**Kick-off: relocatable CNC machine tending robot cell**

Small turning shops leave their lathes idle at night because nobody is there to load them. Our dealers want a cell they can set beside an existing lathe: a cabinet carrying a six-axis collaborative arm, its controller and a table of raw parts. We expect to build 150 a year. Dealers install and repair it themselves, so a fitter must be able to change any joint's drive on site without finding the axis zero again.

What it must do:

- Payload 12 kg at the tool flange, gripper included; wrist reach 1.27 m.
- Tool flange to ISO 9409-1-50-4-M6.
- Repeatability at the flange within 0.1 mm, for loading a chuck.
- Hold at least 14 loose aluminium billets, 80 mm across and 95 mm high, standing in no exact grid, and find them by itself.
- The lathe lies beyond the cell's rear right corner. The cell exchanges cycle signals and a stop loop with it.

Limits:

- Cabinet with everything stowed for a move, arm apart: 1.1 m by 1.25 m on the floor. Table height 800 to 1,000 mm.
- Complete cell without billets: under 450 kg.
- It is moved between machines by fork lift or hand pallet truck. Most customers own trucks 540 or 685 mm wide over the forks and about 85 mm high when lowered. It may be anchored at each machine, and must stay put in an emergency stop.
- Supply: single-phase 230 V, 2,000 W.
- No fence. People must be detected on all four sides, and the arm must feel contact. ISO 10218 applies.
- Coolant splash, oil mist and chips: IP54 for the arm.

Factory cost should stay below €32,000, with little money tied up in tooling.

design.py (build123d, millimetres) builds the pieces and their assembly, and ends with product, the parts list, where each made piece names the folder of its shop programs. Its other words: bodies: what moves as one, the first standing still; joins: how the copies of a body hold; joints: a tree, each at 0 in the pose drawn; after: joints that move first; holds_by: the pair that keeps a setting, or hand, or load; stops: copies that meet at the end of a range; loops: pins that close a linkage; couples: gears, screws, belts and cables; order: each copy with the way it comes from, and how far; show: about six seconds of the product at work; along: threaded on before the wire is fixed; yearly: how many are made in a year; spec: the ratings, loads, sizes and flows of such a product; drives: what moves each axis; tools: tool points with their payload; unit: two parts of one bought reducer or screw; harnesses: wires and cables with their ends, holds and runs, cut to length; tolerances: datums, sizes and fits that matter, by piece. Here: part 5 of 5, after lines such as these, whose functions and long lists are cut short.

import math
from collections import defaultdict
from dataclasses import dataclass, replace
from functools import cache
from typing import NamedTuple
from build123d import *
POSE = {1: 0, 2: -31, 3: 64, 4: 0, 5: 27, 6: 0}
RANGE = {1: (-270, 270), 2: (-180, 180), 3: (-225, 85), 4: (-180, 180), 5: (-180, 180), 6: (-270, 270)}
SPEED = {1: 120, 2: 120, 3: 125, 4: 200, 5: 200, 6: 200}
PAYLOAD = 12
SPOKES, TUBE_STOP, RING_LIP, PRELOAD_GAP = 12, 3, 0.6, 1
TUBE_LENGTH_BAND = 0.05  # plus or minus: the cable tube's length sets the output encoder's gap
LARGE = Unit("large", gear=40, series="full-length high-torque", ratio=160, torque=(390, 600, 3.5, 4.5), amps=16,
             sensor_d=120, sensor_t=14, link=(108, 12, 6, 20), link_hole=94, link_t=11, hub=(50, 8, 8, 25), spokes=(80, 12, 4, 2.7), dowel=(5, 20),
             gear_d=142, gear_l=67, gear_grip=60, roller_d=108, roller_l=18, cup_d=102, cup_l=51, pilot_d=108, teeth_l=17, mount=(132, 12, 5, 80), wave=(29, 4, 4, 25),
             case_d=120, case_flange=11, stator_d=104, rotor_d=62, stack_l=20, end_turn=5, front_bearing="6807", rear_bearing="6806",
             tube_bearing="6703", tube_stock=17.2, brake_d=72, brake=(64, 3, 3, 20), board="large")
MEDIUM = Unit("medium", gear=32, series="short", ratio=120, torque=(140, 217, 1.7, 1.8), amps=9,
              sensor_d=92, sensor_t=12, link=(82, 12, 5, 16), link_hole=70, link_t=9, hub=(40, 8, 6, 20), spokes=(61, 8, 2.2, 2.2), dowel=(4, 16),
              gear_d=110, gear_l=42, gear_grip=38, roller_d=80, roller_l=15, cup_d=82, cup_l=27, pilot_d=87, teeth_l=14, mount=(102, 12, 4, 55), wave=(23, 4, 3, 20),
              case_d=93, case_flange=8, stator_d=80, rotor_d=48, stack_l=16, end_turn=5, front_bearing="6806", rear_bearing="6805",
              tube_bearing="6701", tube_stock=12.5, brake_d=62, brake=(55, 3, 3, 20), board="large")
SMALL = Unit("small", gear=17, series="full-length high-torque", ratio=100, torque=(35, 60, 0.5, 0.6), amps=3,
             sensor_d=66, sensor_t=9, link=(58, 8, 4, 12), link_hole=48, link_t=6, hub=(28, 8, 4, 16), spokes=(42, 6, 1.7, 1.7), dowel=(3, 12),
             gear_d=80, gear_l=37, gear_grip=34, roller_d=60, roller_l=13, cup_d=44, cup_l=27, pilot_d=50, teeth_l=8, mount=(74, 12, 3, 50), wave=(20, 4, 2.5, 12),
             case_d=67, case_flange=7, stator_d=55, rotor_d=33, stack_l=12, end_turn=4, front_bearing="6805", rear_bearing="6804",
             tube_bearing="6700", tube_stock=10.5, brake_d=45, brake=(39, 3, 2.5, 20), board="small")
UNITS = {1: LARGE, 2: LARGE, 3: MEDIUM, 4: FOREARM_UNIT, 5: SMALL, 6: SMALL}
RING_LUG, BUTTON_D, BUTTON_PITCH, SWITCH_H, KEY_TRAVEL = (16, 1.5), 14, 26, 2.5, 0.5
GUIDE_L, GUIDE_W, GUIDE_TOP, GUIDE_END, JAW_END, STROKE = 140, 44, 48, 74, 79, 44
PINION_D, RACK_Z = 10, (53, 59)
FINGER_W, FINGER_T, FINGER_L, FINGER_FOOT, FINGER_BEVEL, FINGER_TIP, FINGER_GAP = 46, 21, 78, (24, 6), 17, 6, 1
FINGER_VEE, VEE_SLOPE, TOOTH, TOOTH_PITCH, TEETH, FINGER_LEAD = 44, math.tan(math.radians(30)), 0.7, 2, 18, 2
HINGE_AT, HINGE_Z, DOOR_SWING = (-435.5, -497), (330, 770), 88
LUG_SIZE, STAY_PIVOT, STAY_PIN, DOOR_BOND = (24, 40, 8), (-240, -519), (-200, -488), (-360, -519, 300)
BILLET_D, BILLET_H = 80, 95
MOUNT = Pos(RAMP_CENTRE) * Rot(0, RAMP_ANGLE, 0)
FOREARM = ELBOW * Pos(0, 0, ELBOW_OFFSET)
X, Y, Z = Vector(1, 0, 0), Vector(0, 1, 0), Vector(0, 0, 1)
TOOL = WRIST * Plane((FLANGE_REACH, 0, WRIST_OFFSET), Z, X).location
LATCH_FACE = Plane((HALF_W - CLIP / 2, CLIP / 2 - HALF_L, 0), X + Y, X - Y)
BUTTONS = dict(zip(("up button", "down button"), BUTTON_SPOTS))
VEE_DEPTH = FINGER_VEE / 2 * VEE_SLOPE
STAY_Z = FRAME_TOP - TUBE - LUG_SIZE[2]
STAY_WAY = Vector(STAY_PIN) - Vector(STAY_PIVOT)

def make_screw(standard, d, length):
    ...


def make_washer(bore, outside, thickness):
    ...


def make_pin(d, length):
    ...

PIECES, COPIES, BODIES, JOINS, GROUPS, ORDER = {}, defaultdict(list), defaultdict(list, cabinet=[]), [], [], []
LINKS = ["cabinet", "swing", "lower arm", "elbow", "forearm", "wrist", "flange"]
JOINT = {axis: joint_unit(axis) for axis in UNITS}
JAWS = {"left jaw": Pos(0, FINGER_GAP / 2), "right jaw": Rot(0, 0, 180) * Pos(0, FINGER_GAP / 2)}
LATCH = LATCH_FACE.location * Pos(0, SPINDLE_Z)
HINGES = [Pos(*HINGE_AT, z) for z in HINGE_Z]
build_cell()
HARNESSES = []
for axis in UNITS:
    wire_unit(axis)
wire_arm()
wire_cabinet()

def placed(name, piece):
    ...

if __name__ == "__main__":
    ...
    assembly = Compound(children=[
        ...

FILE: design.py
        *placed("Screw M3x8", make_screw("ISO4762", 3, 8)),  # Screw M3x8
        *placed("Screw M5x25", make_screw("ISO4762", 5, 25)),  # Screw M5x25
        *placed("Countersunk screw M3x10", make_screw("ISO10642", 3, 10)),  # Countersunk screw M3x10
        *placed("Tapping screw 2.9x9.5", make_screw("TAPPING", 2.9, 9.5)),  # Tapping screw 2.9x9.5
        *placed("Screw M3x16", make_screw("ISO4762", 3, 16)),  # Screw M3x16
        *placed("Washer M10", make_washer(10.5, 20, 2)),  # Washer M10
        *placed("Screw M10x35", make_screw("ISO4762", 10, 35)),  # Screw M10x35
        *placed("Countersunk screw M6x20", make_screw("ISO10642", 6, 20)),  # Countersunk screw M6x20
        *placed("Pin 6x12", make_pin(6, 12)),  # Pin 6x12
        *placed("Screw M5x50", make_screw("ISO4762", 5, 50)),  # Screw M5x50
        *placed("Screw M4x10", make_screw("ISO4762", 4, 10)),  # Screw M4x10
    ])

# ---------------------------------------------------------------- product
AXES = {1: Plane(MOUNT).z_dir, 2: Y, 3: Y, 4: Plane(FOREARM).x_dir, 5: Y, 6: Plane(TOOL).z_dir}
RACK_RATIO = math.radians(PINION_D / 2)
HOME, GRIP = (0,) * 6, BILLET_D / 2 * math.hypot(1, VEE_SLOPE) - VEE_DEPTH - FINGER_GAP / 2 + 0.3
OVER_TABLE, OVER_BILLET, AT_BILLET = (-106, 59.6, -26.4, 45.3, 15.6, -55), (-101.1, 65.98, -24.24, 56.8, 8.88, -63.9), (-98.36, 69.92, -23.96, 64.4, 6.27, -69.8)
LOOK, LIFTING = (-146.6, 59.8, -35.9, 114.8, 52.2, -30.5), (-99.73, 67.92, -24.02, 60.53, 7.48, -66.77)
IN_LATHE, AT_CHUCK = (58.7, 56.6, -44.8, 47.8, 61.1, -52.7), (66.1, 56.5, -36.9, 53.6, 52.4, -55.6)


def go(angles, jaws, seconds):
    return {"move": {**{f"axis {axis}": angle for axis, angle in zip(UNITS, angles)}, "gripper": jaws / RACK_RATIO}, "seconds": seconds}


product = {
    "name": "CNC machine tending robot cell",
    "yearly": 150,
    "pieces": PIECES,
    "bodies": BODIES,
    "joins": JOINS,
    "joints": [
        *[{"name": f"axis {axis}", "type": "hinge", "on": LINKS[axis - 1], "moves": LINKS[axis], "at": unit.point(0, 0, UNITS[axis].sensor_t), "axis": AXES[axis],
           "range": [limit - POSE[axis] for limit in RANGE[axis]]} for axis, unit in JOINT.items()],
        *[{"name": f"motor {axis}", "type": "hinge", "on": unit.body, "moves": f"rotor {axis}", "at": unit.point(0, 0, UNITS[axis].stack), "axis": AXES[axis]} for axis, unit in JOINT.items()],
        *[{"name": jaw, "type": "slide", "on": "flange", "moves": jaw, "at": (TOOL * Pos(0, 0, GUIDE_END - 9)).position, "axis": Plane(TOOL * place).y_dir} for jaw, place in JAWS.items()],
        {"name": "gripper", "type": "hinge", "on": "flange", "moves": "pinion", "at": (TOOL * Pos(0, 0, GUIDE_TOP)).position, "axis": AXES[6], "range": [0, STROKE / RACK_RATIO]},
        *[{"name": key, "type": "slide", "on": "wrist", "moves": key, "at": place.position, "axis": AXES[6], "range": [0, KEY_TRAVEL], "holds_by": [f"Key plunger-{n}", f"Key switch-{n}"]}
          for n, (key, place) in enumerate(zip(BUTTONS, COPIES["Key plunger"]), 1)],
        {"name": "door", "type": "hinge", "on": "cabinet", "moves": "door", "at": HINGES[0].position, "axis": -Z, "range": [0, DOOR_SWING], "after": {"latch": 90}, "holds_by": ["Stay shim-1", "Door stay-1"]},
        {"name": "stay", "type": "hinge", "on": "door", "moves": "stay", "at": (*STAY_PIVOT, STAY_Z - 2), "axis": Z},
        # The handle is held by folding into its dish, where the lock catches it; that is inside the bought latch
        {"name": "latch", "type": "hinge", "on": "door", "moves": "latch", "at": LATCH.position, "axis": LATCH_FACE.z_dir, "range": [0, 90], "holds_by": ["Latch handle-1", "Latch dish-1"]},
    ],
    "stops": [{"joint": "door", "at": DOOR_SWING, "between": ["Door stay-1", "Shoulder screw-2"]}],
    "loops": [{"between": ["stay", "cabinet"], "type": "slot", "at": (*STAY_PIN, STAY_Z - 2), "axis": Z, "along": STAY_WAY.normalized()}],
    "couples": [
        *[{"follows": f"motor {axis}", "drive": f"axis {axis}", "ratio": UNITS[axis].ratio * (1 if unit.body == LINKS[axis] else -1), "between": [unit.wave, unit.flexspline], "unit": True}
          for axis, unit in JOINT.items()],
        *[{"follows": jaw, "drive": "gripper", "ratio": RACK_RATIO, "between": [BODIES[jaw][0], "Gripper pinion-1"], "unit": True} for jaw in JAWS],
    ],
    "drives": [
        *[{"joint": f"axis {axis}", "by": [unit.stator, unit.rotor], "rated": UNITS[axis].torque[0], "peak": UNITS[axis].torque[1], "speed": SPEED[axis], "brake": True}
          for axis, unit in JOINT.items()],
        {"joint": "gripper", "by": ["Gripper body-1", "Gripper pinion-1"], "rated": 2, "peak": 3, "speed": 1100, "brake": True},
    ],
    "tools": [{"on": "Tool flange-1", "at": TOOL.position, "payload_kg": PAYLOAD}],
    "tolerances": {f"Cable tube {u.size}": {"datums": [((u.tube_d - 1) / 2, 0, TUBE_STOP)], "features": [{"at": ((u.tube_d - 1) / 2, 0, u.tube_end), "place": TUBE_LENGTH_BAND}]}
                   for u in (LARGE, MEDIUM, SMALL)},
    "harnesses": HARNESSES,
    "order": GROUPS + ORDER,
    "show": [go(LOOK, 0, 1.5), go(LOOK, STROKE, 0.5),
             go(OVER_TABLE, STROKE, 0.6), go(OVER_BILLET, STROKE, 0.3), go(AT_BILLET, STROKE, 0.3), go(AT_BILLET, GRIP, 0.3),
             go(LIFTING, GRIP, 0.2), go(OVER_BILLET, GRIP, 0.1), go(OVER_TABLE, GRIP, 0.3),
             go(HOME, GRIP, 1), go(IN_LATHE, GRIP, 0.9), go(AT_CHUCK, GRIP, 0.4), go(AT_CHUCK, STROKE, 0.3), go(IN_LATHE, STROKE, 0.3), go(HOME, 0, 1)],
    "spec": {"grams": 372000, "volts": 230, "watts": 2000},
}
